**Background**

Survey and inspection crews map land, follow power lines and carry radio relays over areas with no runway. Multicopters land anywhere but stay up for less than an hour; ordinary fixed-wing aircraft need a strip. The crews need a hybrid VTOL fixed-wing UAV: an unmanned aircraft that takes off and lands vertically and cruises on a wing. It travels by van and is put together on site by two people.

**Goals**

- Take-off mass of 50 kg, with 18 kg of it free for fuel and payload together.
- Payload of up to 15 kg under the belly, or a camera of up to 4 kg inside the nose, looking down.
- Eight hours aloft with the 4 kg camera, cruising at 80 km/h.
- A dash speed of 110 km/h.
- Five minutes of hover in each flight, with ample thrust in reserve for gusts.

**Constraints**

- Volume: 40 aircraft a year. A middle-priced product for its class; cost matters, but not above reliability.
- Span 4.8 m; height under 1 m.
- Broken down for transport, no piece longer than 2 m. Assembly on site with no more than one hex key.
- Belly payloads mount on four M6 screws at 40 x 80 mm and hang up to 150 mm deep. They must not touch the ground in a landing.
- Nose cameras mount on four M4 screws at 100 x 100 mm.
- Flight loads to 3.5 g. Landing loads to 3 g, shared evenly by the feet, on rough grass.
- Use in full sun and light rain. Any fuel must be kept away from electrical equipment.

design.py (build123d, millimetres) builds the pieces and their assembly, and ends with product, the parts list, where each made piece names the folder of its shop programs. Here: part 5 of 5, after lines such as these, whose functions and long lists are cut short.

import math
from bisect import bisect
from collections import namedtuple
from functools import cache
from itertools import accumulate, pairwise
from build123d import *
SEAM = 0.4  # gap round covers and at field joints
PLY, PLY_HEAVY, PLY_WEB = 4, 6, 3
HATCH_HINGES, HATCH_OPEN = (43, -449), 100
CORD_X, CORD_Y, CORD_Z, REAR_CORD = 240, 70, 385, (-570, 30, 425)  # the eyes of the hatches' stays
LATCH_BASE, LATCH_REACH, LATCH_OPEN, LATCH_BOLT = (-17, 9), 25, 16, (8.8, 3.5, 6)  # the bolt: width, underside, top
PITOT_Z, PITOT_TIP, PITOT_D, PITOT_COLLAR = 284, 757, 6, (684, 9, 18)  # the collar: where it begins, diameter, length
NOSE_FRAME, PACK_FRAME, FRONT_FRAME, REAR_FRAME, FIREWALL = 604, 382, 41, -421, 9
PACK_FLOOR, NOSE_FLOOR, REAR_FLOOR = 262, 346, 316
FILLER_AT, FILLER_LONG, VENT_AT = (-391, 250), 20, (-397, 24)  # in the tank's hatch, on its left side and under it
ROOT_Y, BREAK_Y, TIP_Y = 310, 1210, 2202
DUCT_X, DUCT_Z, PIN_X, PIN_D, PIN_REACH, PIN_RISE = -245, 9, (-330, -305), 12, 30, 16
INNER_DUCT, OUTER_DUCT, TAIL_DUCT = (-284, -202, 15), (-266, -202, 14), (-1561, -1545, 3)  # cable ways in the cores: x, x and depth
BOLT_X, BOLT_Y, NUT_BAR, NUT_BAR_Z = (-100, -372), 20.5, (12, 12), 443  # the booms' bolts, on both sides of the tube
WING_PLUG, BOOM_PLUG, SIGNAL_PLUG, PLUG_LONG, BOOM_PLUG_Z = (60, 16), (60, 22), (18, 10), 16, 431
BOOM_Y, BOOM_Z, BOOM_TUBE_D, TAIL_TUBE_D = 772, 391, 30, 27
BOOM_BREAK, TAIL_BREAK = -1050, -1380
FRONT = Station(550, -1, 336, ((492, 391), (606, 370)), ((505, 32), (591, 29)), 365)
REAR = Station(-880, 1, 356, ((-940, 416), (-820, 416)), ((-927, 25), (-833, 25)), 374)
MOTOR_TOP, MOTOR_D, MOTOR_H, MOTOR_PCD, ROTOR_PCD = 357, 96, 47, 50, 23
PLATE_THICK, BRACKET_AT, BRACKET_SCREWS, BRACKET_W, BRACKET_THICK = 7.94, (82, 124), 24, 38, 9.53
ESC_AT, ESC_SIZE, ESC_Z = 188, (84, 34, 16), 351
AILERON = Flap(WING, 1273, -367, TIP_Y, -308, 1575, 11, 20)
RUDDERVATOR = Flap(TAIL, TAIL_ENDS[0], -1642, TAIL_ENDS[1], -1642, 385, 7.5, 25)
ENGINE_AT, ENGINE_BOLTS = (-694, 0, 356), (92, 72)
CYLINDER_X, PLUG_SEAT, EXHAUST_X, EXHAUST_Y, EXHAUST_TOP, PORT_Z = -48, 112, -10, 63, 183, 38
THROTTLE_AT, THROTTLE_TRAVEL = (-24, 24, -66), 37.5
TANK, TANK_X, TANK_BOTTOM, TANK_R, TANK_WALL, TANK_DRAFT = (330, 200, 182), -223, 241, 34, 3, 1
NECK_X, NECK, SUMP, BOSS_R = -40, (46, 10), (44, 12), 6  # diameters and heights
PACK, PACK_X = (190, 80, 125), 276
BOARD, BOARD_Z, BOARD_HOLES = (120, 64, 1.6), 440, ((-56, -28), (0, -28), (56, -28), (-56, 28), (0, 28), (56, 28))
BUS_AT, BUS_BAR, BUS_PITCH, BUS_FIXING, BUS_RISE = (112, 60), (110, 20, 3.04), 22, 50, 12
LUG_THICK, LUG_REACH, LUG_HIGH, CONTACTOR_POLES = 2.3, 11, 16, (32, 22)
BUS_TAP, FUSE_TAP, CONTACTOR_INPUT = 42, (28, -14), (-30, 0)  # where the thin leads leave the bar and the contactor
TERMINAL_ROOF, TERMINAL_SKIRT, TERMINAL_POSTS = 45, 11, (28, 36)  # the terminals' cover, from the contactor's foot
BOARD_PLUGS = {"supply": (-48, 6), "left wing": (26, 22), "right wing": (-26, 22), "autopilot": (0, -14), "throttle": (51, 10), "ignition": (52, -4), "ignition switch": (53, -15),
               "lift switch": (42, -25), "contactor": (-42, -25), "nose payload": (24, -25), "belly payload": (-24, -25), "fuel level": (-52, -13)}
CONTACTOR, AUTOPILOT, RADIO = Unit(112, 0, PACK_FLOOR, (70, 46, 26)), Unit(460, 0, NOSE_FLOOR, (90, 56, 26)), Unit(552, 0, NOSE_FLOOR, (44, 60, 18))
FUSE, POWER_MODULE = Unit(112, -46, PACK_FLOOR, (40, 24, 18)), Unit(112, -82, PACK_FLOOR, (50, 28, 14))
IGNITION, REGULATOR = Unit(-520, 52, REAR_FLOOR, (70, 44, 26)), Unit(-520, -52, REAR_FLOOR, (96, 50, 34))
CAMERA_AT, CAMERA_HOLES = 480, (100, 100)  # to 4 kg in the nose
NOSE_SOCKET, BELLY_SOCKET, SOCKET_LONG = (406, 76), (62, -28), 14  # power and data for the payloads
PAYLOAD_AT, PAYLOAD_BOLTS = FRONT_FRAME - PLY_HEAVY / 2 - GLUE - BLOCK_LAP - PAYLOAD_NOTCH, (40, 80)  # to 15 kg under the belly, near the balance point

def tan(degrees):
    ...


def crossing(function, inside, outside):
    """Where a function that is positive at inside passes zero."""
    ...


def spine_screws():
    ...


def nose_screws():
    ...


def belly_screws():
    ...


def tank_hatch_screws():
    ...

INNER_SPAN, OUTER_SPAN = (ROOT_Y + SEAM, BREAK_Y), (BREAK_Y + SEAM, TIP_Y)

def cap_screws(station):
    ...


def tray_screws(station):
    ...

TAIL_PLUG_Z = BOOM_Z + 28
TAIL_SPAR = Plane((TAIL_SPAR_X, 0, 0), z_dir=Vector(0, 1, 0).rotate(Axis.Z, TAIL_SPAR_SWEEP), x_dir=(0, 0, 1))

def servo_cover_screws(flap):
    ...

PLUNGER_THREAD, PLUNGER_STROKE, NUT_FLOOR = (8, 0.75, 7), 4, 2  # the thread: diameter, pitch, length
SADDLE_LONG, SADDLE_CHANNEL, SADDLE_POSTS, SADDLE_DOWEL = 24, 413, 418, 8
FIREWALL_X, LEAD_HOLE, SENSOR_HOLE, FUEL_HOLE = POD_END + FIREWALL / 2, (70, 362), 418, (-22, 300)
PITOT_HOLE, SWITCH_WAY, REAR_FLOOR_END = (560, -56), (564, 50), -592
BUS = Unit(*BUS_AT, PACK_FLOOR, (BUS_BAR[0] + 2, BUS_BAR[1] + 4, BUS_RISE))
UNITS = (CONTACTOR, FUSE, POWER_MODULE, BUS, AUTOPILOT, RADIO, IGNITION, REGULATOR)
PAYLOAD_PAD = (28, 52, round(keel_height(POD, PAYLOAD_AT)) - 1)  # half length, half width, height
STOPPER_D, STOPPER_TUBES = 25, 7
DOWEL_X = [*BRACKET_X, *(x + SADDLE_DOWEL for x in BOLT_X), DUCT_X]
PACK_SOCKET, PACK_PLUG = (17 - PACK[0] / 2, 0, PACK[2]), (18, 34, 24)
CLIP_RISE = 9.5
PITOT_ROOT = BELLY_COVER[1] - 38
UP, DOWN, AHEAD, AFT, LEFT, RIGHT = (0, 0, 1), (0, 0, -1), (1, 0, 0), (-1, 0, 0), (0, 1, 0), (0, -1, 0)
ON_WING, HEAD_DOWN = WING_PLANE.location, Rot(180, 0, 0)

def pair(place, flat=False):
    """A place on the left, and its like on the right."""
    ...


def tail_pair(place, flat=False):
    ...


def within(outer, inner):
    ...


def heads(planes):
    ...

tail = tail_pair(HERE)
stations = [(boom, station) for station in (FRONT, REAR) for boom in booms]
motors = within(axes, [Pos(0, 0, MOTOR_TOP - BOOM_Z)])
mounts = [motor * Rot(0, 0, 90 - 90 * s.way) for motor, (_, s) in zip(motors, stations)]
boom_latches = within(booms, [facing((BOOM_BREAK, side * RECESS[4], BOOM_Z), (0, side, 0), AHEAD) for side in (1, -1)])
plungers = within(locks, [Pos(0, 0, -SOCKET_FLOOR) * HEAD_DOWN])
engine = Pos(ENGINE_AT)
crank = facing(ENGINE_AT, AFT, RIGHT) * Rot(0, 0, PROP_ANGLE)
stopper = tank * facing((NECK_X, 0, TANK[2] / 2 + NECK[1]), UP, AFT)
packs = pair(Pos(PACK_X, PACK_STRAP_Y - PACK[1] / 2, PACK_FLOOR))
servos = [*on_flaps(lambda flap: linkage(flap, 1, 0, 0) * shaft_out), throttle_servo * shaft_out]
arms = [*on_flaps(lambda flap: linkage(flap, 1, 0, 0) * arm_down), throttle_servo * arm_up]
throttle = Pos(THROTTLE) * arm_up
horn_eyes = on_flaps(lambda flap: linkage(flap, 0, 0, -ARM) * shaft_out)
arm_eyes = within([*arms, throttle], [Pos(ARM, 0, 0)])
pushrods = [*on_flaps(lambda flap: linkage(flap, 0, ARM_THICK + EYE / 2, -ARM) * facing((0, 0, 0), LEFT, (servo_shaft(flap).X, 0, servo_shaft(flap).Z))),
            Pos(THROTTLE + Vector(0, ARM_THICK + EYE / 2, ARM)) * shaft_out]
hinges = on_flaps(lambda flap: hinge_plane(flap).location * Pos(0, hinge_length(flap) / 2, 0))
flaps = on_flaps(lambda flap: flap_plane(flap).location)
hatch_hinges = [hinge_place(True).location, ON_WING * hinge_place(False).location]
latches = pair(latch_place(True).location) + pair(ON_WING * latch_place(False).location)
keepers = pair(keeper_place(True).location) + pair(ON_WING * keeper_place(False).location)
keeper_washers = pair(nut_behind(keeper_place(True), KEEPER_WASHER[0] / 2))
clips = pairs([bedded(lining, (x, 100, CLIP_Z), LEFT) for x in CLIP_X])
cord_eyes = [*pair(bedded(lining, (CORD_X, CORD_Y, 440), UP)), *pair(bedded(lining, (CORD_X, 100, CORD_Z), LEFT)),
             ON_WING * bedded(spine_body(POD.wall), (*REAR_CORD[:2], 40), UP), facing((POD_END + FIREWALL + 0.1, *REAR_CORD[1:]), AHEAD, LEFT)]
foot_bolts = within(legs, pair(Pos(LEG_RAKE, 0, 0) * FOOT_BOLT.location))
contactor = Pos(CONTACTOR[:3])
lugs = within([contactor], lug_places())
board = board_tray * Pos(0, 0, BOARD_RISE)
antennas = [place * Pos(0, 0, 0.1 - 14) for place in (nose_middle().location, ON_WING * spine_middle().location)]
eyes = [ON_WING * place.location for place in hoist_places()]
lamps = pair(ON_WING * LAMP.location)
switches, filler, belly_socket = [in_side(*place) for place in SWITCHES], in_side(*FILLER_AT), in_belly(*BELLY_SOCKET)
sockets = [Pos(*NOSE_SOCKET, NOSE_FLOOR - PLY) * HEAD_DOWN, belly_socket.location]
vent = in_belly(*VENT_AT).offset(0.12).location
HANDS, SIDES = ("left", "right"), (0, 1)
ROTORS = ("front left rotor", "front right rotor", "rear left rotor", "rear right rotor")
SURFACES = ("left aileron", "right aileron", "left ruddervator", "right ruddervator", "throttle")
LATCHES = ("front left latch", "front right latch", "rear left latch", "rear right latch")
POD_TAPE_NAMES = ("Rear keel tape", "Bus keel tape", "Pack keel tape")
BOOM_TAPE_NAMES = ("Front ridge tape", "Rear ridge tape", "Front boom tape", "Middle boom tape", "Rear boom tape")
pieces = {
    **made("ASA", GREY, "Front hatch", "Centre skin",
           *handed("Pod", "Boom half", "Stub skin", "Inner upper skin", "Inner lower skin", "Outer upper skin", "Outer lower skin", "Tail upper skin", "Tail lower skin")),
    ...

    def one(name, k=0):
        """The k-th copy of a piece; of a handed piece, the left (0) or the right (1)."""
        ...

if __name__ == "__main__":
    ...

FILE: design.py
    def lot(name, k, size):
        return [one(name, k * size + i) for i in range(size)]

    def flap_part(wing_name, tail_name, k):
        return one(tail_name if k > 1 else wing_name, k % 2)

    def station_part(name, k):
        return one(f"{'Rear' if k > 1 else 'Front'} {name}", k % 2)

    def rotor_blade(k):
        return one("Clockwise rotor", k // 3) if k in (0, 3) else one("Anticlockwise rotor", k - 1)

    def way(place, axis=UP):
        return list(Plane(place).from_local_coords(axis) - place.position)

    # ------------------------------------------------------------ what moves

    # Wing panels and tail come off by hand, but count as airframe; the tape that keeps rain out of their joints and of the covers is not drawn
    bodies, joints, loops, stops, drives = {"airframe": []}, [], [], [], []

    def hinge(name, copies, place, axis=UP, on="airframe", **more):
        bodies[name] = copies
        joints.append({"name": name, "type": "hinge", "on": on, "moves": name, "at": list(place.position), "axis": way(place, axis), **more})

    def sprung_slide(name, fixed, moving, place, axis, stroke):
        bodies[name] = [moving]
        joints.append({"name": name, "type": "slide", "on": "airframe", "moves": name, "at": list(place.position), "axis": way(place, axis), "range": [0, stroke], "holds_by": [fixed, moving]})
        stops.extend({"joint": name, "at": end, "between": [moving, fixed]} for end in (0, stroke))

    for k, name in enumerate(ROTORS):
        hinge(name, [one("Motor bell", k), rotor_blade(k), one("Rotor clamp", k), *lot("Rotor screw", k, 4)], motors[k])
        drives.append({"joint": name, "by": [one("Motor stator", k), one("Motor bell", k)], "rated": 5.5, "peak": 9, "speed": 31500, "brake": False})
    hinge("pusher", [*map(one, ("Crankshaft", "Spinner plate", "Pusher propeller", "Propeller washer", "Spinner", "Spinner bolt")), *lot("Propeller bolt", 0, 4)], crank)
    drives.append({"joint": "pusher", "by": ["Crankcase-1", "Crankshaft-1"], "rated": 5.2, "peak": 6, "speed": 51600, "brake": False})
    for k, (name, travel) in enumerate(zip(SURFACES, (AILERON.travel, AILERON.travel, RUDDERVATOR.travel, RUDDERVATOR.travel, THROTTLE_TRAVEL))):
        hinge(f"{name} servo", [one("Servo arm", k), one("Arm screw", k), one("Rod end ball", k)], arms[k], range=[-travel, travel])
        hinge(f"{name} rod", [one("Pushrod", k)], arm_eyes[k], on=f"{name} servo", range=[-travel, travel])
        if name == "throttle":
            hinge(name, ["Throttle lever-1", one("Arm screw", k + 1), one("Rod end ball", k + 1)], throttle, range=[-travel, travel])
        else:
            parts = [flap_part("Aileron", "Ruddervator", k), flap_part("Aileron hinge leaf", "Tail hinge leaf", k), flap_part("Aileron horn", "Tail horn", k)]
            hinge(name, [*parts, one("Horn screw", k), one("Horn nut", k), one("Rod end ball", k + len(arm_eyes))], hinges[k], (0, 1 if k in (0, 3) else -1, 0), range=[-travel, travel])
        eye = [*horn_eyes, arm_eyes[-1]][k]
        loops.append({"between": [f"{name} rod", name], "at": list(eye.position), "axis": way(eye)})
        drives.append({"joint": f"{name} servo", "by": [one("Servo", k), one("Servo arm", k)], "rated": 2, "peak": 3.5, "speed": 400, "brake": False})
    for k, name in enumerate(LATCHES):
        sprung_slide(name, one("Latch base", k), one("Latch bolt", k), latches[k], AFT, LATCH_OPEN)
    for k, name in enumerate(f"{hand} {panel} wing lock" for hand in HANDS for panel in ("inner", "outer")):
        sprung_slide(name, one("Plunger", k), one("Plunger pin", k), plungers[k], UP, PLUNGER_STROKE)
    HATCH_EYES, KEEPERS = (lot("Cord eye", 0, 2), ["Cord eye-5"]), (lot("Front keeper", 0, 2), lot("Rear keeper", 0, 2))
    KEEPER_NUTS = (lot("Keeper washer", 0, 2) + lot("Keeper nut", 0, 2), [])
    # A push on an open hatch goes into its stay cords, not into the hinge's stop
    for k, name in enumerate(("Front hatch", "Rear hatch")):
        hinge(name.lower(), [one(name), one("Hatch hinge leaf", k), *HATCH_EYES[k], *KEEPERS[k], *KEEPER_NUTS[k]], hatch_hinges[k], RIGHT, range=[0, HATCH_OPEN], holds_by="hand",
              after=dict.fromkeys(LATCHES[2 * k:2 * k + 2], LATCH_OPEN))
        stops.append({"joint": name.lower(), "at": HATCH_OPEN, "between": [one("Hatch hinge leaf", k), one("Hatch hinge", k)]})

    # ------------------------------------------------------------ bonds

    def join(how, these, those):
        return [[a, b, how] for a in these for b in those]

    def glue(k, these, *those):
        return join("glue", [one(name, k) for name in these], [one(name, k) for name in those])

    def tail_cores(s):
        """Upper and lower."""
        return [f"Tail core {HANDS[s]}-1", f"Tail core {HANDS[1 - s]}-2"]

    INNER_RIB_NAMES = ("Root rib", "Inner boom rib", "Outer boom rib", "Break rib")
    DOWELS = len(DOWEL_X)
    UPPER_CORES, LOWER_CORES = ("Root upper core", "Middle upper core"), ("Root lower core", "Middle lower core")
    FLOORS = {PACK_FLOOR: "Pack floor-1", NOSE_FLOOR: "Nose floor-1", REAR_FLOOR: "Rear floor-1"}
    LEG_BLOCKS = ("Front leg block", "Rear leg block")
    pod = ["Pod left-1", "Pod right-1"]
    joins = [
        [*pod, "glue"],
        *join("glue", map(one, ("Nose frame", "Pack frame", "Front frame", "Rear frame", "Firewall", "Nose floor", "Pack floor", "Rear floor",
                                "Nose seat", "Belly seat", "Tank seat", "Front leg block", "Rear leg block")), pod),
        *glue(0, ["Nose floor"], "Nose frame", "Pack frame"), *glue(0, ["Pack floor"], "Pack frame", "Front frame"), *join("glue", lot("Longeron", 0, 2), ["Front frame-1", "Rear frame-1"]),
        *glue(0, ["Rear floor"], "Rear frame", "Firewall"), *glue(0, ["Board tray"], "Front frame"), *glue(0, ["Pitot tube", "Camera window"], "Belly cover"),
        *join("glue", lot("Engine bearer", 0, 2), ["Rear frame-1", "Rear floor-1", "Firewall-1"]), *join("glue", map(one, POD_TAPE_NAMES), pod), ["Vent nipple-1", "Tank hatch-1", "glue"],

        *(bond for k, top in enumerate([*(case.floor for case in UNITS), REAR_FLOOR]) for bond in join("glue", lot("Floor insert", k, 2), [FLOORS[top]])),
        *join("glue", lot("Wing bearer", 0, 2), ["Front frame-1", "Rear frame-1", "Centre joiner-1"]),
        *join("glue", lot("Centre rib", 0, 2), ["Centre joiner-1", "Centre skin-1"]), *join("glue", lot("Stub web", 0, 2), ["Centre skin-1"]),
        *glue(0, ["Hoist beam"], "Centre joiner", "Centre skin"), *glue(0, ["Rear hatch seat", "Spine seat"], "Centre skin"),
        *join("glue", ["Centre skin-1"], [*pod, "Stub skin left-1", "Stub skin right-1", *lot("Hatch hinge", 0, 2), *lot("Latch base", 1, 2)]),
        *join("glue", ["Hatch hinge leaf-1", *KEEPERS[0]], ["Front hatch-1"]), *join("glue", ["Hatch hinge leaf-2", *KEEPERS[1]], ["Rear hatch-1"]),
        *(bond for k in range(4) for bond in glue(k, ["Plunger nut"], "Pin socket")), ["Satellite antenna-1", "Nose seat-1", "glue"], ["Satellite antenna-2", "Spine seat-1", "glue"],
        ["Red lamp-1", "Lens left-1", "glue"], ["Green lamp-1", "Lens right-1", "glue"],
        *glue(0, ["Front leg block"], "Pack floor"), *glue(0, ["Rear leg block"], "Rear floor"), *join("glue", ["Payload block-1"], [*pod, "Front frame-1"]),
        # The inserts are knurled and set with heat
        *join("press", lot("Payload insert", 0, 4), ["Payload block-1"]), *join("press", lot("Hoist insert", 0, 2), ["Hoist beam-1"]),
        ["Tank stopper-1", "Tank-1", "press"], ["Pitot collar-1", "Pitot tube-1", "press"],
        *(bond for k, name in enumerate(LEG_BLOCKS) for bond in join("glue", lot("Leg sleeve", k, 4) + lot("Leg backing", k, 2), [one(name)])),
        *(bond for k in range(4) for bond in (*join("press", lot("Leg nut", k, 2), [one("Leg backing", k)]), *glue(k, ["Leg pad"], "Leg clamp"))),
        *join("press", lot("Small grommet", 0, 2) + lot("Large grommet", 0, 2), ["Firewall-1"]),
        *join("glue", lot("Cord eye", 0, 2), ["Front hatch-1"]), *([one("Cord eye", k + 2), other, "glue"] for k, other in enumerate((*pod, "Rear hatch-1", "Firewall-1"))),
        *(bond for s in SIDES for bond in (*glue(s, ["Fore sill", "Aft sill"], "Pod"), [one("Pack plug", s), one("Lift pack", s), "press"])),  # a plug holds by its sprung contacts
        # The straps close by hook and loop
        *join("tie", lot("Tank strap", 0, 2), ["Tank-1"]), *join("glue", lot("Tank strap", 0, 2), ["Tank hatch-1"]),
        *join("tie", lot("Pack strap", 0, 2), lot("Lift pack", 0, 2)), *join("glue", lot("Pack strap", 0, 2), ["Pack floor-1"]),
    ]
    for s in SIDES:
        halves = [one("Boom half left", s), one("Boom half right", s)]
        pinned, saddles = lot("Motor bracket", s, 2) + lot("Motor bracket", s + 2, 2), [one("Front saddle", s), one("Rear saddle", s)]
        joins += [
            *glue(s, ["Stub skin", "Wing socket"], "Centre rib"), *glue(s, ["Latch base"], "Pod"), [one("Pin socket", 2 * s), one("Centre rib", s), "glue"],
            *glue(s, ["Stub skin", "Stub tape", "Longeron"], "Pod"), *glue(s, ["Stub tape", "Stub web"], "Stub skin"), *glue(s, ["Stub web"], "Centre rib"),
            *join("glue", lot("Lead clip", s, 2), [pod[s]]), *join("glue", lot("Lead hanger", s, 2), [one("Wing bearer", s)]),
            *glue(s, ["Break rib", "Inner nose tape"], "Inner upper skin", "Inner lower skin"), *glue(s, INNER_RIB_NAMES + UPPER_CORES + LOWER_CORES, "Inner spar"),
            *glue(s, [*INNER_RIB_NAMES[:3], "Rear web"], "Upper liner", "Lower liner"), *glue(s, ["Rear web"], "Root upper core", "Root lower core", *INNER_RIB_NAMES[:2]),
            *glue(s, ["Root upper core"], "Upper liner"), *glue(s, ["Root lower core"], "Lower liner"),
            *glue(s, ["Upper liner", "Middle upper core"], "Inner upper skin"), *glue(s, ["Lower liner", "Middle lower core"], "Inner lower skin"),
            *(bond for upper, lower in zip(UPPER_CORES, LOWER_CORES) for bond in glue(s, [upper], lower)),
            *glue(s, ["Inner upper skin"], "Inner lower skin"), *glue(s, ["Wing plug"], "Root rib"), *glue(s, ["Signal socket"], "Break rib"),
            [one("Wing pin", 2 * s), one("Root rib", s), "glue"], [one("Pin socket", 2 * s + 1), one("Break rib", s), "glue"], [one("Wing pin", 2 * s + 1), one("Outer root rib", s), "glue"],
            *join("glue", [*lot("Nut bar", s, 2), one("Socket bridge", s)], [one("Inner boom rib", s), one("Outer boom rib", s)]), *join("glue", lot("Bridge insert", s, 2), [one("Socket bridge", s)]),
            *glue(s, ["Outer root rib", "Closing rib", "Outer nose tape", "Aileron web", "Wing tip"], "Outer upper skin", "Outer lower skin"), *glue(s, ["Outer root rib", "Tip spar"], "Outer spar"),
            *glue(s, ["Outer upper core"], "Outer upper skin", "Outer lower core"), *glue(s, ["Outer lower core"], "Outer lower skin"),
            *glue(s, ["Outer upper core", "Outer lower core"], "Outer spar", "Tip spar", "Aileron web"),
            *glue(s, ["Outer upper skin", "Wing servo seat"], "Outer lower skin"), *glue(s, ["Signal plug"], "Outer root rib"), *glue(s, ["Lens"], "Wing tip"),
            *glue(s, ["Aileron hinge"], "Aileron web"), *glue(s, ["Aileron hinge leaf", "Aileron horn"], "Aileron"),
            [*halves, "glue"],
            *join("glue", [one(name, s) for name in ("Front saddle", "Rear saddle", "Boom coupler", "Front tray seat", "Rear tray seat")], [*halves, one("Boom tube", s)]),
            *join("glue", [one(name, s) for name in ("Front cap seat", "Rear cap seat", *BOOM_TAPE_NAMES)], halves),
            *join("glue", [*pinned, one("Plug cradle", s), *lot("Dowel", s, DOWELS)], [one("Boom tube", s)]),
            *([pin, held, "glue"] for pin, held in zip(lot("Dowel", s, DOWELS), [*pinned, *saddles, one("Plug cradle", s)])),
            *([pin, held, "glue"] for pin, held in zip(lot("Plate dowel", s, 2) + lot("Plate dowel", s + 2, 2), pinned)),
            *(bond for k, held in enumerate(saddles) for bond in join("glue", lot("Bolt sleeve", 2 * s + k, 2), [held])), *glue(s, ["Tail dowel"], "Tail neck"),
            *glue(s, ["Tail tube"], "Tail neck", "Tail root"), *glue(s, ["Tail neck", "Tail spar"], "Tail root"),
            *join("glue", ["Tail apex-1"], [one(name, s) for name in ("Tail spar", "Tail upper skin", "Tail lower skin")]),
            *glue(s, ["Tail nose tape", "Tail web", "Tail root"], "Tail upper skin", "Tail lower skin"), *join("glue", tail_cores(s), [one("Tail spar", s), one("Tail web", s)]),
            [*tail_cores(s), "glue"], *([core, one(name, s), "glue"] for core, name in zip(tail_cores(s), ("Tail upper skin", "Tail lower skin"))),
            *glue(s, ["Tail upper skin", "Tail servo seat"], "Tail lower skin"), *glue(s, ["Tail hinge"], "Tail web"), *glue(s, ["Tail hinge leaf", "Tail horn"], "Ruddervator"),
        ]

    # ------------------------------------------------------------ order of assembly

    def put(copies, source=None, travel=0):
        return {"put": [copies] if isinstance(copies, str) else list(copies), **({"from": list(source), "travel": travel} if source else {})}

    def unit(name, steps, source, travel):
        """Built aside, then brought in."""
        return [{"group": name, "steps": steps}, put(f"@{name}", source, travel)]

    def driven(name, k, places, travel=12):
        """Screws that each go in along their own axis."""
        return [put(copy, way(place), travel) for copy, place in zip(lot(name, k, len(places)), places)]

    def floor_unit(name, units, more=()):
        fixed = [(one(kind), lot("Floor insert", UNITS.index(case), 2), lot("Unit screw", UNITS.index(case), 2)) for kind, case in units]
        return [put(one(name)), *(step for case, inserts, screws in fixed for step in (put(inserts, UP, 10), put(case, UP, 40), put(screws, UP, 40))), *more]

    def fitting(copy, its_nut, place):
        return [put(copy, way(place), 30), put(its_nut, way(place, DOWN), 30)]

    def servo_steps(k, source):
        shaft = way(servos[k])
        return [put([one("Servo", k), one("Servo arm", k)], source, 60), put(lot("Servo screw", k, 4), shaft, 14)]

    def surface_steps(k):
        """A control surface on its hinge, then its servo on the cover, and the pushrod between them."""
        up, shaft = way(hinges[k]), way(servos[k])
        screws = heads(servo_cover_screws(RUDDERVATOR if k > 1 else AILERON))
        screws = [tail_pair(head)[k % 2] if k > 1 else pair(ON_WING * head)[k] for head in screws]
        return [*unit(f"{SURFACES[k]} with hinge", [put(flap_part("Aileron", "Ruddervator", k)), put(flap_part("Aileron horn", "Tail horn", k), way(flaps[k], DOWN), 40),
                                                    put([flap_part("Aileron hinge", "Tail hinge", k), flap_part("Aileron hinge leaf", "Tail hinge leaf", k)], way(hinges[k], AHEAD), 20)], AFT, 150),
                *unit(f"{SURFACES[k]} servo cover", [put(flap_part("Wing servo cover", "Tail servo cover", k)), *servo_steps(k, up),
                                                     put([one("Pushrod", k), one("Rod end ball", k), one("Rod end ball", k + len(arm_eyes))], way(pushrods[k], AFT), 60),
                                                     put(one("Arm screw", k), shaft, 25)], way(hinges[k], DOWN), 50),
                *driven("Tail cover screw" if k > 1 else "Wing cover screw", k % 2, screws), put(one("Horn screw", k), shaft, 16), put(one("Horn nut", k), way(servos[k], DOWN), 10)]

    WING_UP, WING_DOWN = way(ON_WING), way(ON_WING, DOWN)

    def inner_panel(s):
        out, inward = ((LEFT, RIGHT), (RIGHT, LEFT))[s]
        return [put(one("Inner lower skin", s)), put([one("Lower liner", s), one("Inner nose tape", s)], WING_UP, 30), put([one(name, s) for name in INNER_RIB_NAMES], WING_UP, 80),
                put(lot("Nut bar", s, 2), out, 75), *unit(f"{HANDS[s]} socket bridge", [put(one("Socket bridge", s)), put(lot("Bridge insert", s, 2), DOWN, 10)], out, 75),
                put(one("Boom socket", s), DOWN, 40), put(lot("Boom socket screw", s, 2), DOWN, 40),
                put([one("Wing pin", 2 * s), one("Wing plug", s)], out, 45), put([one("Pin socket", 2 * s + 1), one("Signal socket", s)], inward, 30), put(one("Plunger nut", 2 * s + 1), inward, 25),
                put([one(name, s) for name in LOWER_CORES], WING_UP, 80), put(one("Inner spar", s), out, 920),
                put([one(name, s) for name in UPPER_CORES], WING_UP, 80), put(one("Rear web", s), WING_UP, 80),
                *unit(f"{HANDS[s]} lined upper skin", [put(one("Inner upper skin", s)), put(one("Upper liner", s), WING_DOWN, 50)], WING_UP, 80)]

    def outer_panel(s):
        out, inward = ((LEFT, RIGHT), (RIGHT, LEFT))[s]
        tip = [put(one("Wing tip", s)), put(one(("Red lamp", "Green lamp")[s]), way(lamps[s]), 40), put(one("Lens", s), way(lamps[s]), 40)]
        return [put(one("Outer lower skin", s)), put([one(name, s) for name in ("Outer nose tape", "Outer root rib", "Closing rib", "Wing servo seat")], WING_UP, 80),
                put([one("Wing pin", 2 * s + 1), one("Signal plug", s)], out, 45), put(one("Aileron web", s), WING_UP, 80), put(one("Outer lower core", s), WING_UP, 80),
                *unit(f"{HANDS[s]} outer spars", [put(one("Outer spar", s)), put(one("Tip spar", s), out, 110)], inward, 740), put(one("Outer upper core", s), WING_UP, 80),
                *unit(f"{HANDS[s]} tip", tip, WING_UP, 60), put(one("Outer upper skin", s), WING_UP, 80), *surface_steps(s)]

    def boom_steps(s):
        steps = [put(one("Boom tube", s)), put(one("Rear saddle", s), AHEAD, 880), put(one("Plug cradle", s), AHEAD, 750), put(one("Front saddle", s), AHEAD, 610),
                 put(lot("Motor bracket", s, 2), AHEAD, 70), put(lot("Motor bracket", s + 2, 2), AFT, 320), put(lot("Dowel", s, DOWELS), LEFT, 50),
                 put(lot("Bolt sleeve", s, 4), UP, 70), put([one("Boom plug", s), *lot("Boom plug bush", s, 2)], UP, 20), put(lot("Boom plug screw", s, 2), UP, 20),
                 put(one("Boom coupler", s), AFT, 60), put(one("Tail socket", s), AFT, 30), put(lot("Tail socket screw", s, 2), AFT, 20)]
        for k in (s, s + 2):
            up, down = way(motors[k]), way(motors[k], DOWN)
            motor = [put([one("Motor stator", k), one("Motor bell", k), *lot("Motor bearing", k, 2)]), put(one("Motor plate", k), up, 10), put(lot("Motor screw", k, 4), up, 18)]
            steps += [put(lot("Plate dowel", k, 2), down, 15), *unit(f"{ROTORS[k]} motor", motor, down, 40), put(lot("Bracket screw", k, 4), down, 60), put(station_part("tray seat", k), DOWN, 80)]
        steps += [*unit(f"{HANDS[s]} boom's taped half", [put(one("Boom half left", s)), put([one(name, s) for name in BOOM_TAPE_NAMES], RIGHT, 30)], LEFT, 80),
                  put([one("Front cap seat", s), one("Rear cap seat", s)], RIGHT, 130), put(one("Boom half right", s), RIGHT, 80)]
        for k in (s, s + 2):
            down = way(motors[k], DOWN)
            tray = [put(station_part("tray", k)), put(one("Speed controller", k), UP, 40), put(lot("Controller screw", k, 2), UP, 30)]
            steps += [put(station_part("cap", k), UP, 50), *driven("Cap screw", k, heads(cap_screws(stations[k][1]))),
                      *unit(f"{ROTORS[k]} tray", tray, DOWN, 60), *driven("Tray screw", k, heads(tray_screws(stations[k][1]))),
                      put(rotor_blade(k), down, 30), put(one("Rotor clamp", k), down, 20), put(lot("Rotor screw", k, 4), down, 30)]
        return steps

    def tail_panel(s):
        down_spar, up, down = way(tail_pair(TAIL_SPAR.location)[s], DOWN), way(tail[s]), way(tail[s], DOWN)
        lower = [put(one("Tail lower skin", s)), put([one("Tail servo seat", s), one("Tail nose tape", s)], up, 30), put(tail_cores(s)[1], up, 30)]
        return [put(one("Tail spar", s), down_spar, 80), put(one("Tail root", s), down_spar, 110), *unit(f"{HANDS[s]} tail skin", lower, down, 50),
                put(one("Tail web", s), up, 50), put(tail_cores(s)[0], up, 50), put(one("Tail upper skin", s), up, 50), *surface_steps(s + 2),
                put(one("Tail neck", s), AHEAD, 30), put(one("Tail tube", s), AHEAD, 470), put(one("Tail dowel", s), AHEAD, 20),
                put([one("Tail plug", s), *lot("Tail plug bush", s, 2)], AHEAD, 30), put(lot("Tail plug screw", s, 2), AHEAD, 20)]

    def leg_block_steps(k):
        backing = [step for i in (2 * k, 2 * k + 1) for step in unit(f"leg backing {i + 1}", [put(one("Leg backing", i)), put(lot("Leg nut", i, 2), UP, 10)], UP, 80)]
        return unit(f"{LEG_BLOCKS[k].lower()} with nuts", [put(one(LEG_BLOCKS[k])), put(lot("Leg sleeve", k, 4), DOWN, 45), *backing], RIGHT, 330)

    engine_steps = [
        put("Firewall-1"), put(lot("Small grommet", 0, 2) + lot("Large grommet", 0, 2) + lot("Isolator core", 0, 4), AHEAD, 20),
        *unit("shield", [put("Heat shield-1"), put(lot("Shield spacer", 0, 4), AHEAD, 10)], AFT, 10), put(lot("Shield screw", 0, 4), AFT, 16),
        put("Cord eye-6", AHEAD, 10), put(lot("Isolator", 0, 8)[::2], AFT, 10), put(lot("Engine standoff", 0, 4), AFT, 30),
        put(lot("Isolator", 0, 8)[1::2], AHEAD, 10), put(lot("Engine washer", 0, 4), AHEAD, 10),
        *unit("engine", [put(["Crankcase-1", "Crankshaft-1", "Throttle lever-1"]), put(lot("Muffler", 0, 2), UP, 30), put(lot("Muffler bolt", 0, 4), UP, 40),
                         put("Spark plug-1", LEFT, 20), put("Spark plug-2", RIGHT, 20)], AFT, 20), put(lot("Engine bolt", 0, 4), AHEAD, 50)]
    bus_steps = [put(lot(name, 0, count), UP, 50) for name, count in (("Terminal nut", 4), ("Bus bar", 1), ("Bus screw", 2), ("Lug", 8), ("Terminal screw", 8), ("Terminal cover", 1), ("Terminal cover screw", 2))]
    throttle_steps = [put(lot("Floor insert", len(UNITS), 2), UP, 10), *unit("throttle servo bracket", [put("Throttle bracket-1"), *servo_steps(4, LEFT)], UP, 60), put(lot("Throttle screw", 0, 2), UP, 12)]
    left_half = [put("Pod left-1"), put(map(one, POD_TAPE_NAMES), RIGHT, 30),
                 *fitting("Arming switch-1", "Switch nut-1", switches[0].location), *fitting("Ignition switch-1", "Switch nut-2", switches[1].location)]
    fuel_steps = [put("Tank hatch-1"), put("Vent nipple-1", way(vent), 30), *fitting("Filler valve-1", "Filler nut-1", filler.location),
                  put("Tank-1", UP, 60), put("Tank stopper-1", UP, 20), {"put": lot("Tank strap", 0, 2), "in_place": "tied"}]
    pod_steps = [
        put("Rear frame-1"),
        *unit("wing carrier", [put("Centre joiner-1"), put("Hoist beam-1", LEFT, 630), *driven("Hoist insert", 0, eyes, 16), put("Wing bearer-1", LEFT, 530), put("Wing bearer-2", RIGHT, 530)], AHEAD, 30),
        put("Front frame-1", AHEAD, 20), *(put([one("Longeron", s), *lot("Lead hanger", s, 2)], (LEFT, RIGHT)[s], 60) for s in SIDES),
        put("Board tray-1", AHEAD, 10), put("Servo board-1", AHEAD, 10), put(lot("Board screw", 0, 6), AHEAD, 10),
        *unit("pack floor", floor_unit("Pack floor", [("Contactor", CONTACTOR), ("Fuse holder", FUSE), ("Power module", POWER_MODULE), ("Bus holder", BUS)], bus_steps), AHEAD, 30),
        put("Pack frame-1", AHEAD, 20),
        *unit("nose floor", floor_unit("Nose floor", [("Autopilot", AUTOPILOT), ("Radio", RADIO)], fitting("Payload socket-1", "Socket nut-1", sockets[0])), AHEAD, 20),
        put("Nose frame-1", AHEAD, 20),
        *unit("rear floor", floor_unit("Rear floor", [("Ignition unit", IGNITION), ("Regulator", REGULATOR)], throttle_steps), AFT, 50),
        put(lot("Engine bearer", 0, 2), AFT, 20), *unit("power plant", engine_steps, AFT, 40),
        {"put": ["Pushrod-5", *lot("Rod end ball", 2, 2)], "path": [[0, 0.5, 0], [68, 0, 0], [0, 0, 120]]}, put(lot("Arm screw", 2, 2), LEFT, 12),
        *unit("left half of the pod", left_half, LEFT, 630),
        *leg_block_steps(0), *leg_block_steps(1), put(["Payload block-1", "Belly seat-1", "Tank seat-1"], RIGHT, 330),
        *unit("nose antenna", [put("Nose seat-1"), put("Satellite antenna-1", way(antennas[0]), 30)], RIGHT, 120),
        *unit("right half of the pod", [put("Pod right-1"), *fitting("Payload socket-2", "Socket nut-2", sockets[1])], RIGHT, 630),
        *(step for s, out in enumerate((LEFT, RIGHT)) for step in (
            {"put": [one("Stub skin", s)], "path": [[-16, 26 * out[1], 4], [0, 40 * out[1], 0], [0, 0, -80]]}, put(one("Stub tape", s), (0, -out[1], -1), 20), put(one("Stub web", s), WING_UP, 60),
            *unit(f"{HANDS[s]} centre rib", [put(one("Centre rib", s)), put([one("Pin socket", 2 * s), one("Wing socket", s)], (RIGHT, LEFT)[s], 30),
                                              put(one("Plunger nut", 2 * s), (RIGHT, LEFT)[s], 25)], out, 350))),
        *(put([one("Aft sill", s), one("Fore sill", s), one("Cord eye", s + 2), *lot("Lead clip", s, 2)], (RIGHT, LEFT)[s], 20) for s in SIDES),
        *unit("centre top", [put("Centre skin-1"), put(["Rear hatch seat-1", "Spine seat-1"], WING_DOWN, 90), put("Satellite antenna-2", WING_UP, 30)], WING_UP, 100),
        put("Spine cover-1", WING_UP, 20), *driven("Spine screw", 0, within([ON_WING], heads(spine_screws()))), *driven("Lifting eye", 0, eyes, 20),
        put("Nose cover-1", way(antennas[0]), 30), *driven("Nose screw", 0, heads(nose_screws())),
        *unit("belly", [put("Belly cover-1"), put("Pitot tube-1", AHEAD, 60), put("Pitot collar-1", AHEAD, 80), put("Camera window-1", UP, 30)], DOWN, 80), *driven("Belly screw", 0, heads(belly_screws())),
        *unit("tank on its hatch", fuel_steps, DOWN, 240), *driven("Tank hatch screw", 0, heads(tank_hatch_screws())), put(lot("Payload insert", 0, 4), DOWN, 16),
        *(step for k in (0, 1) for step in unit(f"{('front', 'rear')[k]} legs", [put(one("Leg bow", k)), *(step for s in SIDES for step in (
            put(one("Foot", 2 * k + s), way(foot_bolts[2 * k + s], (LEFT, RIGHT)[s]), 30), put(one("Foot screw", 2 * k + s), way(foot_bolts[2 * k + s]), 25),
            put(one("Foot nut", 2 * k + s), way(foot_bolts[2 * k + s], DOWN), 10)))], DOWN, 20)),
        *(step for k in range(4) for step in unit(f"leg clamp {k + 1}", [put(one("Leg clamp", k)), put(one("Leg pad", k), UP, 10)], DOWN, 20)), put(lot("Leg bolt", 0, 8), DOWN, 55),
        put(lot("Lift pack", 0, 2), UP, 260), {"put": lot("Pack strap", 0, 2), "in_place": "tied"}, put(lot("Pack plug", 0, 2), UP, 30),
        *(step for k, name in enumerate(("Front hatch", "Rear hatch")) for step in
          unit(f"{name.lower()} with hinge", [put(one(name)), put(HATCH_EYES[k], DOWN, 20), *(put(copy, way(keepers[2 * k + s]), 12) for s, copy in enumerate(KEEPERS[k])),
                                              *(put(copy, way(keeper_washers[i % 2]), 12) for i, copy in enumerate(KEEPER_NUTS[k])),
                                              put([one("Hatch hinge", k), one("Hatch hinge leaf", k)], way(hatch_hinges[k]), 10)], way(hatch_hinges[k]), 100)),
        *(put([one("Latch base", k), one("Latch bolt", k)], way(latches[k]), 15) for k in range(4)),
        *(put(copy, AFT, 90) for copy in ("Spinner plate-1", "Pusher propeller-1", "Propeller washer-1")), put(lot("Propeller bolt", 0, 4), AFT, 60), put("Spinner-1", AFT, 90), put("Spinner bolt-1", AFT, 55)]
    order = list(pod_steps)
    for s, out in enumerate((LEFT, RIGHT)):
        order += [*unit(f"{HANDS[s]} inner wing", inner_panel(s), out, 320), put([one("Plunger", 2 * s), one("Plunger pin", 2 * s)], WING_DOWN, 25),
                  *unit(f"{HANDS[s]} boom", boom_steps(s), DOWN, 60), put(lot("Boom washer", s, 4), DOWN, 30), put(lot("Boom bolt", s, 4), DOWN, 100),
                  *unit(f"{HANDS[s]} outer wing", outer_panel(s), out, 320), put([one("Plunger", 2 * s + 1), one("Plunger pin", 2 * s + 1)], WING_DOWN, 25)]
    order += unit("tail", [put("Tail apex-1"), *tail_panel(0), *tail_panel(1)], AFT, 170)
    for k, place in enumerate(boom_latches):
        order += [put([one("Boom latch", k), one("Boom keeper", k)], way(place), 20), put(lot("Latch screw", k, 4), way(place), 20)]

    # ------------------------------------------------------------ harness
    # 44.4 V, 225 A in hover and 610 A for seconds: two fused 12S packs on anti-spark plugs, the contactor (plus) and the bus bar (minus).
    #   Each pack and each wing has its own pair of 16 mm2 silicone leads and its own terminals, so that no lead bears more than half: 113 A in hover.
    #   From the wing plug a pair of 10 mm2 leads and a signal lead reach each 160 A controller, through the boom plug, and three phases its motor (155 A peak).
    #   On the wing, the controllers short the phases, which stops the rotors and keeps them from windmilling.
    # 7.4 V, 25 A: the regulator, fed by the engine's 300 W generator and, through a 10 A fuse ahead of the contactor, by the packs, supplies the servo board.
    #   There each branch has its own fuse: the five servos (3 A stall, 4 A), the ignition (1 A, 2 A), the two payload sockets (2 A), the 5 V converter (2 A) and the level probe.
    # 5 V: the autopilot has two feeds, the board's converter (2 A) and the power module (3 A, from the packs through a 2 A fuse); either carries it alone.
    #   It supplies the radio, its two satellite receivers with their antennas, its airspeed sensor and the contactor's input, so that the rotors outlive the 7.4 V rail.
    # Sensors: the power module reports the packs' voltage, their thermistors and the contactor's current; engine speed and fuel level come through the board.
    # Stop: the arming switch feeds the contactor's input and stops the rotors; the ignition switch stops the engine. Both leave autopilot and servos alive.
    # The fixed leads lie in clips along the pod's sides and in hangers beside the tank, so that the packs lift straight out and the tank comes straight down.
    # The engine is started with a hand-held starter on its spinner, with the rotors not armed.
    # A lead or hose with several cores is drawn as one, and small plugs and ties are left out

    def cable(d, colour, *corners):
        """Straight runs between the corners, with bends of four diameters' radius."""
        corners = [Vector(corner) for corner in corners]
        runs = [(b - a).normalized() for a, b in zip(corners, corners[1:])]
        through = [(corners[0], runs[0])]
        for corner, a, b in zip(corners[1:], runs, runs[1:]):
            half, r = a.get_angle(b) / 2, 4 * d
            crown = corner + (b - a).normalized() * r * (1 / math.cos(math.radians(half)) - 1)
            through += [(corner - a * max(r * tan(half), d), a), *[(crown, (a + b).normalized())] * (half > 15), (corner + b * max(r * tan(half), d), b)]
        through.append((corners[-1], runs[-1]))
        return {"d": d, "finish": f"{colour} rubber", "through": [["airframe", [round(v, 2) for v in point], [round(v, 4) for v in run]] for point, run in through]}

    def spot(place, *point):
        return (place * Pos(*point)).position

    def from_board(plug, out):
        return [spot(board, *BOARD_PLUGS[plug], BOARD[2] + rise) for rise in (0, out)]

    def from_lug(k, z):
        """Out of a lug's barrel, and up to a height."""
        start = spot(lugs[k], LUG_REACH, 0, LUG_HIGH)
        return [start, Vector(start.X, start.Y, z)]

    def from_cover(x, y, z):
        """A thin lead from the contactor or the bar, straight up through the terminals' cover."""
        return [spot(contactor, x, y, rise) for rise in (z, TERMINAL_ROOF + 15)]

    def from_bus(side):
        return from_cover(side * BUS_TAP, BUS.y, BUS_RISE + BUS_BAR[2])

    def from_fitting(place, long, run):
        return [spot(place, 0, 0, -depth) for depth in (long, long + run)]

    def on_unit(case, x, y, z):
        """A point on a cased unit: x and z in halves of its length and in its height, y in millimetres."""
        return Vector(case.x + x * case.size[0] / 2, case.y + y, case.floor + z * case.size[2])

    def from_pack(s, y, rise, lug):
        """Up from a pack's plug, and over to a lug."""
        start = spot(packs[s] * Pos(PACK_SOCKET), 0, y, PACK_PLUG[2])
        return [start, start + Vector(0, 0, rise), *from_lug(lug, start.Z + rise)[::-1]]

    def past_packs(s, up, out, y, z):
        """Through both clips on one side, each lead in its own part of them, and in to the pack frame's window."""
        rear, front = (spot(clip, 0, 0, CLIP_RISE + out) + Vector(0, 0, up) for clip in clips[2 * s:2 * s + 2])
        run = (front - rear).normalized()
        return [rear - run * 24, front + run * 18, (PACK_FRAME - 14, y, z), (PACK_FRAME + 22, y, z)]

    def to_switch(k):
        """Beside the packs, and down through the nose floor."""
        hole = (SWITCH_WAY[0] + 3 - 6 * k, SWITCH_WAY[1] - 4 + 8 * k)
        return [*past_packs(0, -3, 2 - 4 * k, 93 + 4 * k, 372), (*hole, 372), (*hole, NOSE_FLOOR - 6), *from_fitting(switches[k].location, 22, 12)[::-1]]

    def slack(x, down, up):
        """A loop behind the tank, which lets it come down out of the pod."""
        return [(x, y, TANK_BOTTOM + 50) for y in (down, up)]

    (hole_y, hole_z), BEHIND_TANK = LEAD_HOLE, REAR_FRAME + 18
    cables = [
        cable(8, "red", *from_pack(0, -8, 34, 0)), cable(8, "red", *from_pack(1, -8, 34, 1)),
        cable(8, "black", *from_pack(0, 8, 34, 6)), cable(8, "black", *from_pack(1, 8, 48, 7)),
        cable(3, "red", *from_cover(*FUSE_TAP, CONTACTOR.size[2]), on_unit(FUSE, 0.8, 0, 3.3), on_unit(FUSE, 0.8, 0, 1)),
        cable(3, "red", on_unit(FUSE, -0.7, 0, 1), on_unit(FUSE, -0.7, 0, 2.3), (70, -50, 310), (70, -116, 358), (-330, -116, 358), (-372, -118, 372), (-442, -118, 372), (-454, -66, 340), on_unit(REGULATOR, 1, -14, 0.7)),
        cable(3, "black", *from_bus(-1), (56, -20, 322), (62, -116, 364), (-340, -116, 364), (-372, -118, 380), (-446, -118, 380), (-457, -60, 346), on_unit(REGULATOR, 1, -8, 0.85)),
        cable(2, "red", on_unit(FUSE, -0.2, -4, 1), on_unit(FUSE, -0.2, -4, 1.7), on_unit(POWER_MODULE, -0.16, 6, 2.2), on_unit(POWER_MODULE, -0.16, 6, 1)),
        cable(2, "black", *from_bus(1), (160, -80, 322), on_unit(POWER_MODULE, 0.8, 2, 2.7), on_unit(POWER_MODULE, 0.8, 2, 1)),
        cable(2, "grey", on_unit(CONTACTOR, 1, -16, 0.3), (164, -16, PACK_FLOOR + 8), (164, -78, PACK_FLOOR + 8), on_unit(POWER_MODULE, 1, 4, 0.57)),  # current sensor
        *(cable(2, "white", (PACK_X - PACK[0] / 2, y, z), (x, y, z), (x, POWER_MODULE.y + dy, PACK_FLOOR + 8), on_unit(POWER_MODULE, 1, dy, 0.57))
          for x, y, z, dy in ((172, 20, 286, -8), (168, -20, 276, -3))),  # thermistors
        cable(4, "grey", on_unit(POWER_MODULE, 0.3, -6, 1), on_unit(POWER_MODULE, 0.3, -6, 6.2), *past_packs(1, -3.5, 2, -94, 370), on_unit(AUTOPILOT, -1.2, -50, 1.9), on_unit(AUTOPILOT, -0.7, -18, 1.9), on_unit(AUTOPILOT, -0.7, -18, 1)),
        cable(6, "black", on_unit(REGULATOR, 0.6, 0, 1), on_unit(REGULATOR, 0.6, 0, 2), (-440, -128, 380), (-330, -128, 380), (-290, -139, 381), (107, -139, 381), *from_board("supply", 52)[::-1]),
        cable(4, "yellow", (ENGINE_AT[0] - 6, -ENGINE_BOLTS[0] / 2 - 8, hole_z - 3), (ENGINE_AT[0] - 6, -hole_y - 1, hole_z - 3), (-620, -hole_y - 1, hole_z - 3), (-595, -62, 338), on_unit(REGULATOR, -1, -10, 0.65)),
        *(cable(5, "grey", on_unit(IGNITION, -1, 10 * side, 0.6), (-580, 52 + 10 * side, 334), (-630, side * hole_y, hole_z + 3), (-697, side * hole_y, hole_z + 3), (-697, side * 156, ENGINE_AT[2]),
                *(spot(engine, CYLINDER_X, side * (PLUG_SEAT + out), 0) for out in (44, 22))) for side in (1, -1)),
        cable(3, "black", on_unit(IGNITION, -0.6, 0, 1), on_unit(IGNITION, -0.6, 0, 2), (-620, 0, SENSOR_HOLE), (-700, 0, SENSOR_HOLE), spot(engine, -34, 0, 50)),
        cable(3, "black", *from_board("ignition", 20), (75, 116, 386), (-440, 116, 380), on_unit(IGNITION, 0.7, 4, 2), on_unit(IGNITION, 0.7, 4, 1)),
        cable(3, "orange", *from_board("throttle", 52), (107, 140, 382), (-300, 140, 382), (-370, 128, 378), (-440, 126, 378), (-572, 46, 382), (-584, -34, 374), spot(servos[4], 16, 0, -58), spot(servos[4], 16, 0, -42)),
        cable(2.5, "grey", *from_board("fuel level", 20), (75, -116, 386), (-380, -116, 386), (BEHIND_TANK - 8, -100, 386), *slack(BEHIND_TANK - 8, -100, -76), (BEHIND_TANK - 8, -76, 434),
              (-290, -70, 434), spot(stopper, 18, 31, 16), spot(stopper, 0, 0, 16), spot(stopper, 0, 0, 4)),
        cable(6, "black", *from_board("autopilot", 60), (116, -96, 396), *past_packs(1, 3, 0, -96, 381)[:-1], (PACK_FRAME + 30, -96, 381), on_unit(AUTOPILOT, -0.4, -40, 2.15), on_unit(AUTOPILOT, -0.4, 0, 2.15), on_unit(AUTOPILOT, -0.4, 0, 1)),
        cable(2.5, "red", *from_board("lift switch", 20), *to_switch(0)), cable(2.5, "yellow", *from_board("ignition switch", 28), *to_switch(1)),
        cable(3, "red", *from_board("contactor", 26), *from_cover(*CONTACTOR_INPUT, CONTACTOR.size[2])[::-1]),
        cable(4, "blue", *from_board("nose payload", 24), *past_packs(0, 3, 0, 98, 384)[:-1], (PACK_FRAME + 5, 98, 384), (*NOSE_SOCKET, 384), spot(sockets[0], 0, 0, -SOCKET_LONG)),
        cable(4, "blue", *from_board("belly payload", 22), (*BELLY_SOCKET, 330), (*BELLY_SOCKET, PACK_FLOOR - 10), spot(sockets[1], 0, 0, -SOCKET_LONG)),
        cable(3, "black", on_unit(AUTOPILOT, 1, 16, 0.45), on_unit(RADIO, -1, 16, 0.65)),
        cable(2, "black", on_unit(AUTOPILOT, 0.7, 16, 1), on_unit(AUTOPILOT, 0.7, 16, 1.5), (610, 22, 378), spot(antennas[0], -20, 24, -3), spot(antennas[0], 0, 24, 0), spot(antennas[0], 0, 12.5, 2)),
        cable(2, "black", on_unit(AUTOPILOT, 0, -16, 1), on_unit(AUTOPILOT, 0, -16, 2.3), *past_packs(1, -3, -3, -99, 374)[::-1], (112, -110, 394), (62, -114, 399), (-300, -114, 399), (-300, -114, 442), (-326, -50, 442),
              spot(antennas[1], 0, -30, 2), spot(antennas[1], 0, -12.5, 2)),
        # The pitot's hose passes beside the camera
        cable(4, "white", (PITOT_ROOT, 0, PITOT_Z), (600, 0, PITOT_Z), (*PITOT_HOLE, 304), (*PITOT_HOLE, 366), (516, -46, 364), on_unit(AUTOPILOT, 0.7, -28, 0.65)),
    ]

    # Fuel: from the tank's sump to the carburettor; from its neck, over a loop, out under the belly; and from the filler valve in the left side.
    # Every joint but the carburettor's lies over the tank's hatch; the feed hose runs through the rear bay in one length.
    # The hoses' clamps and the weighted filter on the pick-up are not drawn
    vent_hose, pickup, fill = ([spot(stopper * Rot(0, 0, angle), STOPPER_TUBES, 0, z) for z in (-10, 18, 41)] for angle in (0, 120, 240))
    over_tank = pickup[2].Z
    cables += [
        cable(5, "yellow", pickup[0], pickup[0] + Vector(0, 0, -90), (TANK_X, 0, TANK_BOTTOM + 40), (TANK_X, 0, TANK_BOTTOM - SUMP[1] / 2)),
        cable(5, "yellow", *pickup[1:], (BEHIND_TANK, -44, over_tank), *slack(BEHIND_TANK, -44, -2), (BEHIND_TANK, -2, 436), (-450, -2, 436), (-490, -12, 329), (-600, -12, 329),
              (-632, FUEL_HOLE[0], 312), (-652, *FUEL_HOLE), (-686, *FUEL_HOLE), spot(engine, -13, -12, -56)),
        cable(5, "yellow", *vent_hose[1:], (BEHIND_TANK, VENT_AT[1], over_tank), (BEHIND_TANK, VENT_AT[1], 300), spot(vent, 0, 0, -35), spot(vent, 0, 0, -15)),
        cable(5, "yellow", *fill[1:], (BEHIND_TANK, 56, over_tank), (BEHIND_TANK, 56, 340), *from_fitting(filler.location, FILLER_LONG, 16)[::-1]),
    ]

    def stay(k, on_hatch, fixed, along):
        """A cord that hangs in a loop under its hatch, and comes taut as the hatch reaches its stop."""
        top, end = (spot(eye, 0, 0, 10) for eye in (on_hatch, fixed))
        taut = (spot(hatch_hinges[k] * Rot(0, -HATCH_OPEN, 0) * hatch_hinges[k].inverse(), *top) - end).length
        loop = lambda z: [top, top + Vector(0, 0, -12), Vector(*along[0], (top.Z + end.Z) / 2), Vector(*along[0], z), Vector(*along[1], z), Vector(*along[1], end.Z), end]
        cord = cable(1.5, "black", *loop(crossing(lambda z: taut + 8 - sum((b - a).length for a, b in zip(loop(z), loop(z)[1:])), end.Z, 200)))
        cord["through"][0][0] = ("front hatch", "rear hatch")[k]
        return cord

    cables += [*(stay(0, cord_eyes[s], cord_eyes[s + 2], [(CORD_X - 60, side * 108), (CORD_X, side * 112)]) for s, side in enumerate((1, -1))),
               stay(1, cord_eyes[4], cord_eyes[5], [(-590, REAR_CORD[1]), (-632, REAR_CORD[1])])]

    for s, side in enumerate((1, -1)):
        def wing(x, y, z=DUCT_Z):
            return spot(ON_WING, x, side * y, z)

        def boom(x, y, z):
            return Vector(x, side * (BOOM_Y + y), z)

        socket, plug, beside, over = ROOT_Y - PLUG_LONG, ROOT_Y + SEAM + PLUG_LONG, 22.5, SADDLE_CHANNEL + 4.5

        def to_boom(x, end=BOOM_Y - BOOM_PLUG[1] / 2):
            """From the wing plug along the cores' cable way, and under the socket's bridge."""
            return [wing(x, plug, 5), wing(x, end, 3.4)]

        def from_plug(station, y, past):
            """Out of one end of the boom's plug, over the tube and through the saddle."""
            return [boom(DUCT_X - station.way * BOOM_PLUG[0] / 2, y, over), boom(BOLT_X[station is REAR] - station.way * past, y, over)]

        def to_controller(station, y, z, end_z, start):
            face = station.x + station.way * (ESC_AT + ESC_SIZE[0] / 2)
            return [boom(BOLT_X[station is REAR] - station.way * start, y * beside, z), boom(face + station.way * 120, y * beside, z), boom(face + station.way * 76, y * 20, end_z + 8),
                    boom(face + station.way * 46, y * 11.5, end_z), boom(face, y * 11.5, end_z)]

        cables += [
            cable(8, "red", *from_lug(2 + s, 372), (90, side * 123, 372), (-228, side * 123, 372), wing(-228, 120), wing(-228, socket)),
            cable(8, "black", *from_lug(4 + s, 360 - 26 * s), *[(114, -30, 340)] * s, (82, side * 134, 360), (-262, side * 134, 360), wing(-262, 120), wing(-262, socket)),
            cable(5, "grey", *from_board(f"{HANDS[s]} wing", 42), (97, side * 76, 458), (97, side * 130, 392), (DUCT_X, side * 130, 392), wing(DUCT_X, 118), wing(DUCT_X, socket)),
            *(cable(d, colour, *to_boom(x)) for d, colour, x in ((6, "red", -270), (6, "black", -263), (5, "orange", -252), (6, "black", -241), (6, "red", -234))),
            *(lead for station in (FRONT, REAR) for lead in (
                cable(6, "red", *from_plug(station, 3.5, 40), *to_controller(station, 1, 398, 363.5, 120)), cable(6, "black", *from_plug(station, -3.5, 40), *to_controller(station, -1, 398, 363.5, 120)),
                cable(3, "orange", *from_plug(station, 9, 20), *to_controller(station, 1, 391, 357.5, 70)))),
            cable(3, "orange", *from_plug(REAR, -9, 30), boom(-480, -19, 411), boom(-700, -beside, 405), boom(-900, -beside, 402), boom(-970, 0, TAIL_PLUG_Z), boom(BOOM_BREAK + PLUG_LONG, 0, TAIL_PLUG_Z)),
            cable(4, "orange", boom(BOOM_BREAK - SEAM - PLUG_LONG, 0, TAIL_PLUG_Z), boom(-1400, 0, TAIL_PLUG_Z + 3), boom(-1520, 0, TAIL_PLUG_Z + 3),
                  *(spot(tail[s], sum(TAIL_DUCT[:2]) / 2, -side * y, 0) for y in (50, 320)), spot(servos[2 + s], 10, 0, -42)),
            cable(4, "grey", wing(-222, plug, 5), wing(-208, 600, 12.5), wing(-208, 860, 12.5), wing(DUCT_X, 1150), wing(DUCT_X, BREAK_Y - PLUG_LONG)),
            cable(4, "orange", wing(DUCT_X - 4, OUTER_SPAN[0] + PLUG_LONG), wing(DUCT_X - 4, 1300), wing(-258, 1490, 4), spot(servos[s], 10, 0, -42)),
            cable(2.5, "black", wing(DUCT_X + 4, OUTER_SPAN[0] + PLUG_LONG), wing(DUCT_X + 4, 1280), wing(-208, 1440), wing(-208, TIP_Y + 8), spot(lamps[s], 0, 0, -24), spot(lamps[s], 0, 0, -4)),
            *(cable(4.5, colour, boom(station.x + station.way * (ESC_AT - ESC_SIZE[0] / 2), y * side * station.way, MOTOR_TOP), *(spot(mounts[k], x, y, -2.4) for x in (BRACKET_AT[1] + 9, 34.8)))
              for k, station in ((s, FRONT), (s + 2, REAR)) for y, colour in ((-4.6, "yellow"), (0, "blue"), (4.6, "red"))),
        ]

    def controls(aileron, left_tail, right_tail, power):
        return {f"{name} servo": angle for name, angle in zip(SURFACES, (aileron, aileron, left_tail, right_tail, power))}

    def lift(turns):
        return {name: hand * 360 * turns for name, hand in zip(ROTORS, (-1, 1, 1, -1))}

    product = {
        "name": "Hybrid VTOL fixed-wing UAV, 4.8 m span",
        "yearly": 40,
        "pieces": pieces, "bodies": bodies, "joins": joins, "joints": joints, "loops": loops, "stops": stops, "drives": drives, "order": order, "cables": cables,
        # With 15 kg under the belly it balances at x = -155, with 4 kg in the nose and a full tank at -160; the middle of the rotors is -165. It is not flown empty
        "tools": [{"on": "Payload block-1", "at": [PAYLOAD_AT, 0, PAYLOAD_PAD[2]], "payload_kg": 15}, {"on": "Nose floor-1", "at": [CAMERA_AT, 0, NOSE_FLOOR - PLY], "payload_kg": 4}],
        "carries": [{"on": ["Payload block-1"], "newtons": 150}, {"on": ["Nose floor-1"], "newtons": 40}],
        "balances": True,
        "show": [{"light": True, "seconds": 0.5},
                 {"move": controls(20, 25, -25, -30), "seconds": 0.8}, {"move": controls(-20, -25, -25, -30), "seconds": 0.8},
                 {"move": {**controls(0, 0, 0, -30), **lift(4), "pusher": 720}, "seconds": 1.5, "steady": True},
                 {"move": {**controls(0, -10, 10, 35), **lift(8), "pusher": 2520}, "seconds": 1.5, "steady": True},
                 {"move": {**controls(12, 10, 10, 10), "pusher": 3960}, "seconds": 1.2, "steady": True}],
        "spec": {"grams": 32000, "size": [None, 4800, 850], "volts": 44.4},
    }
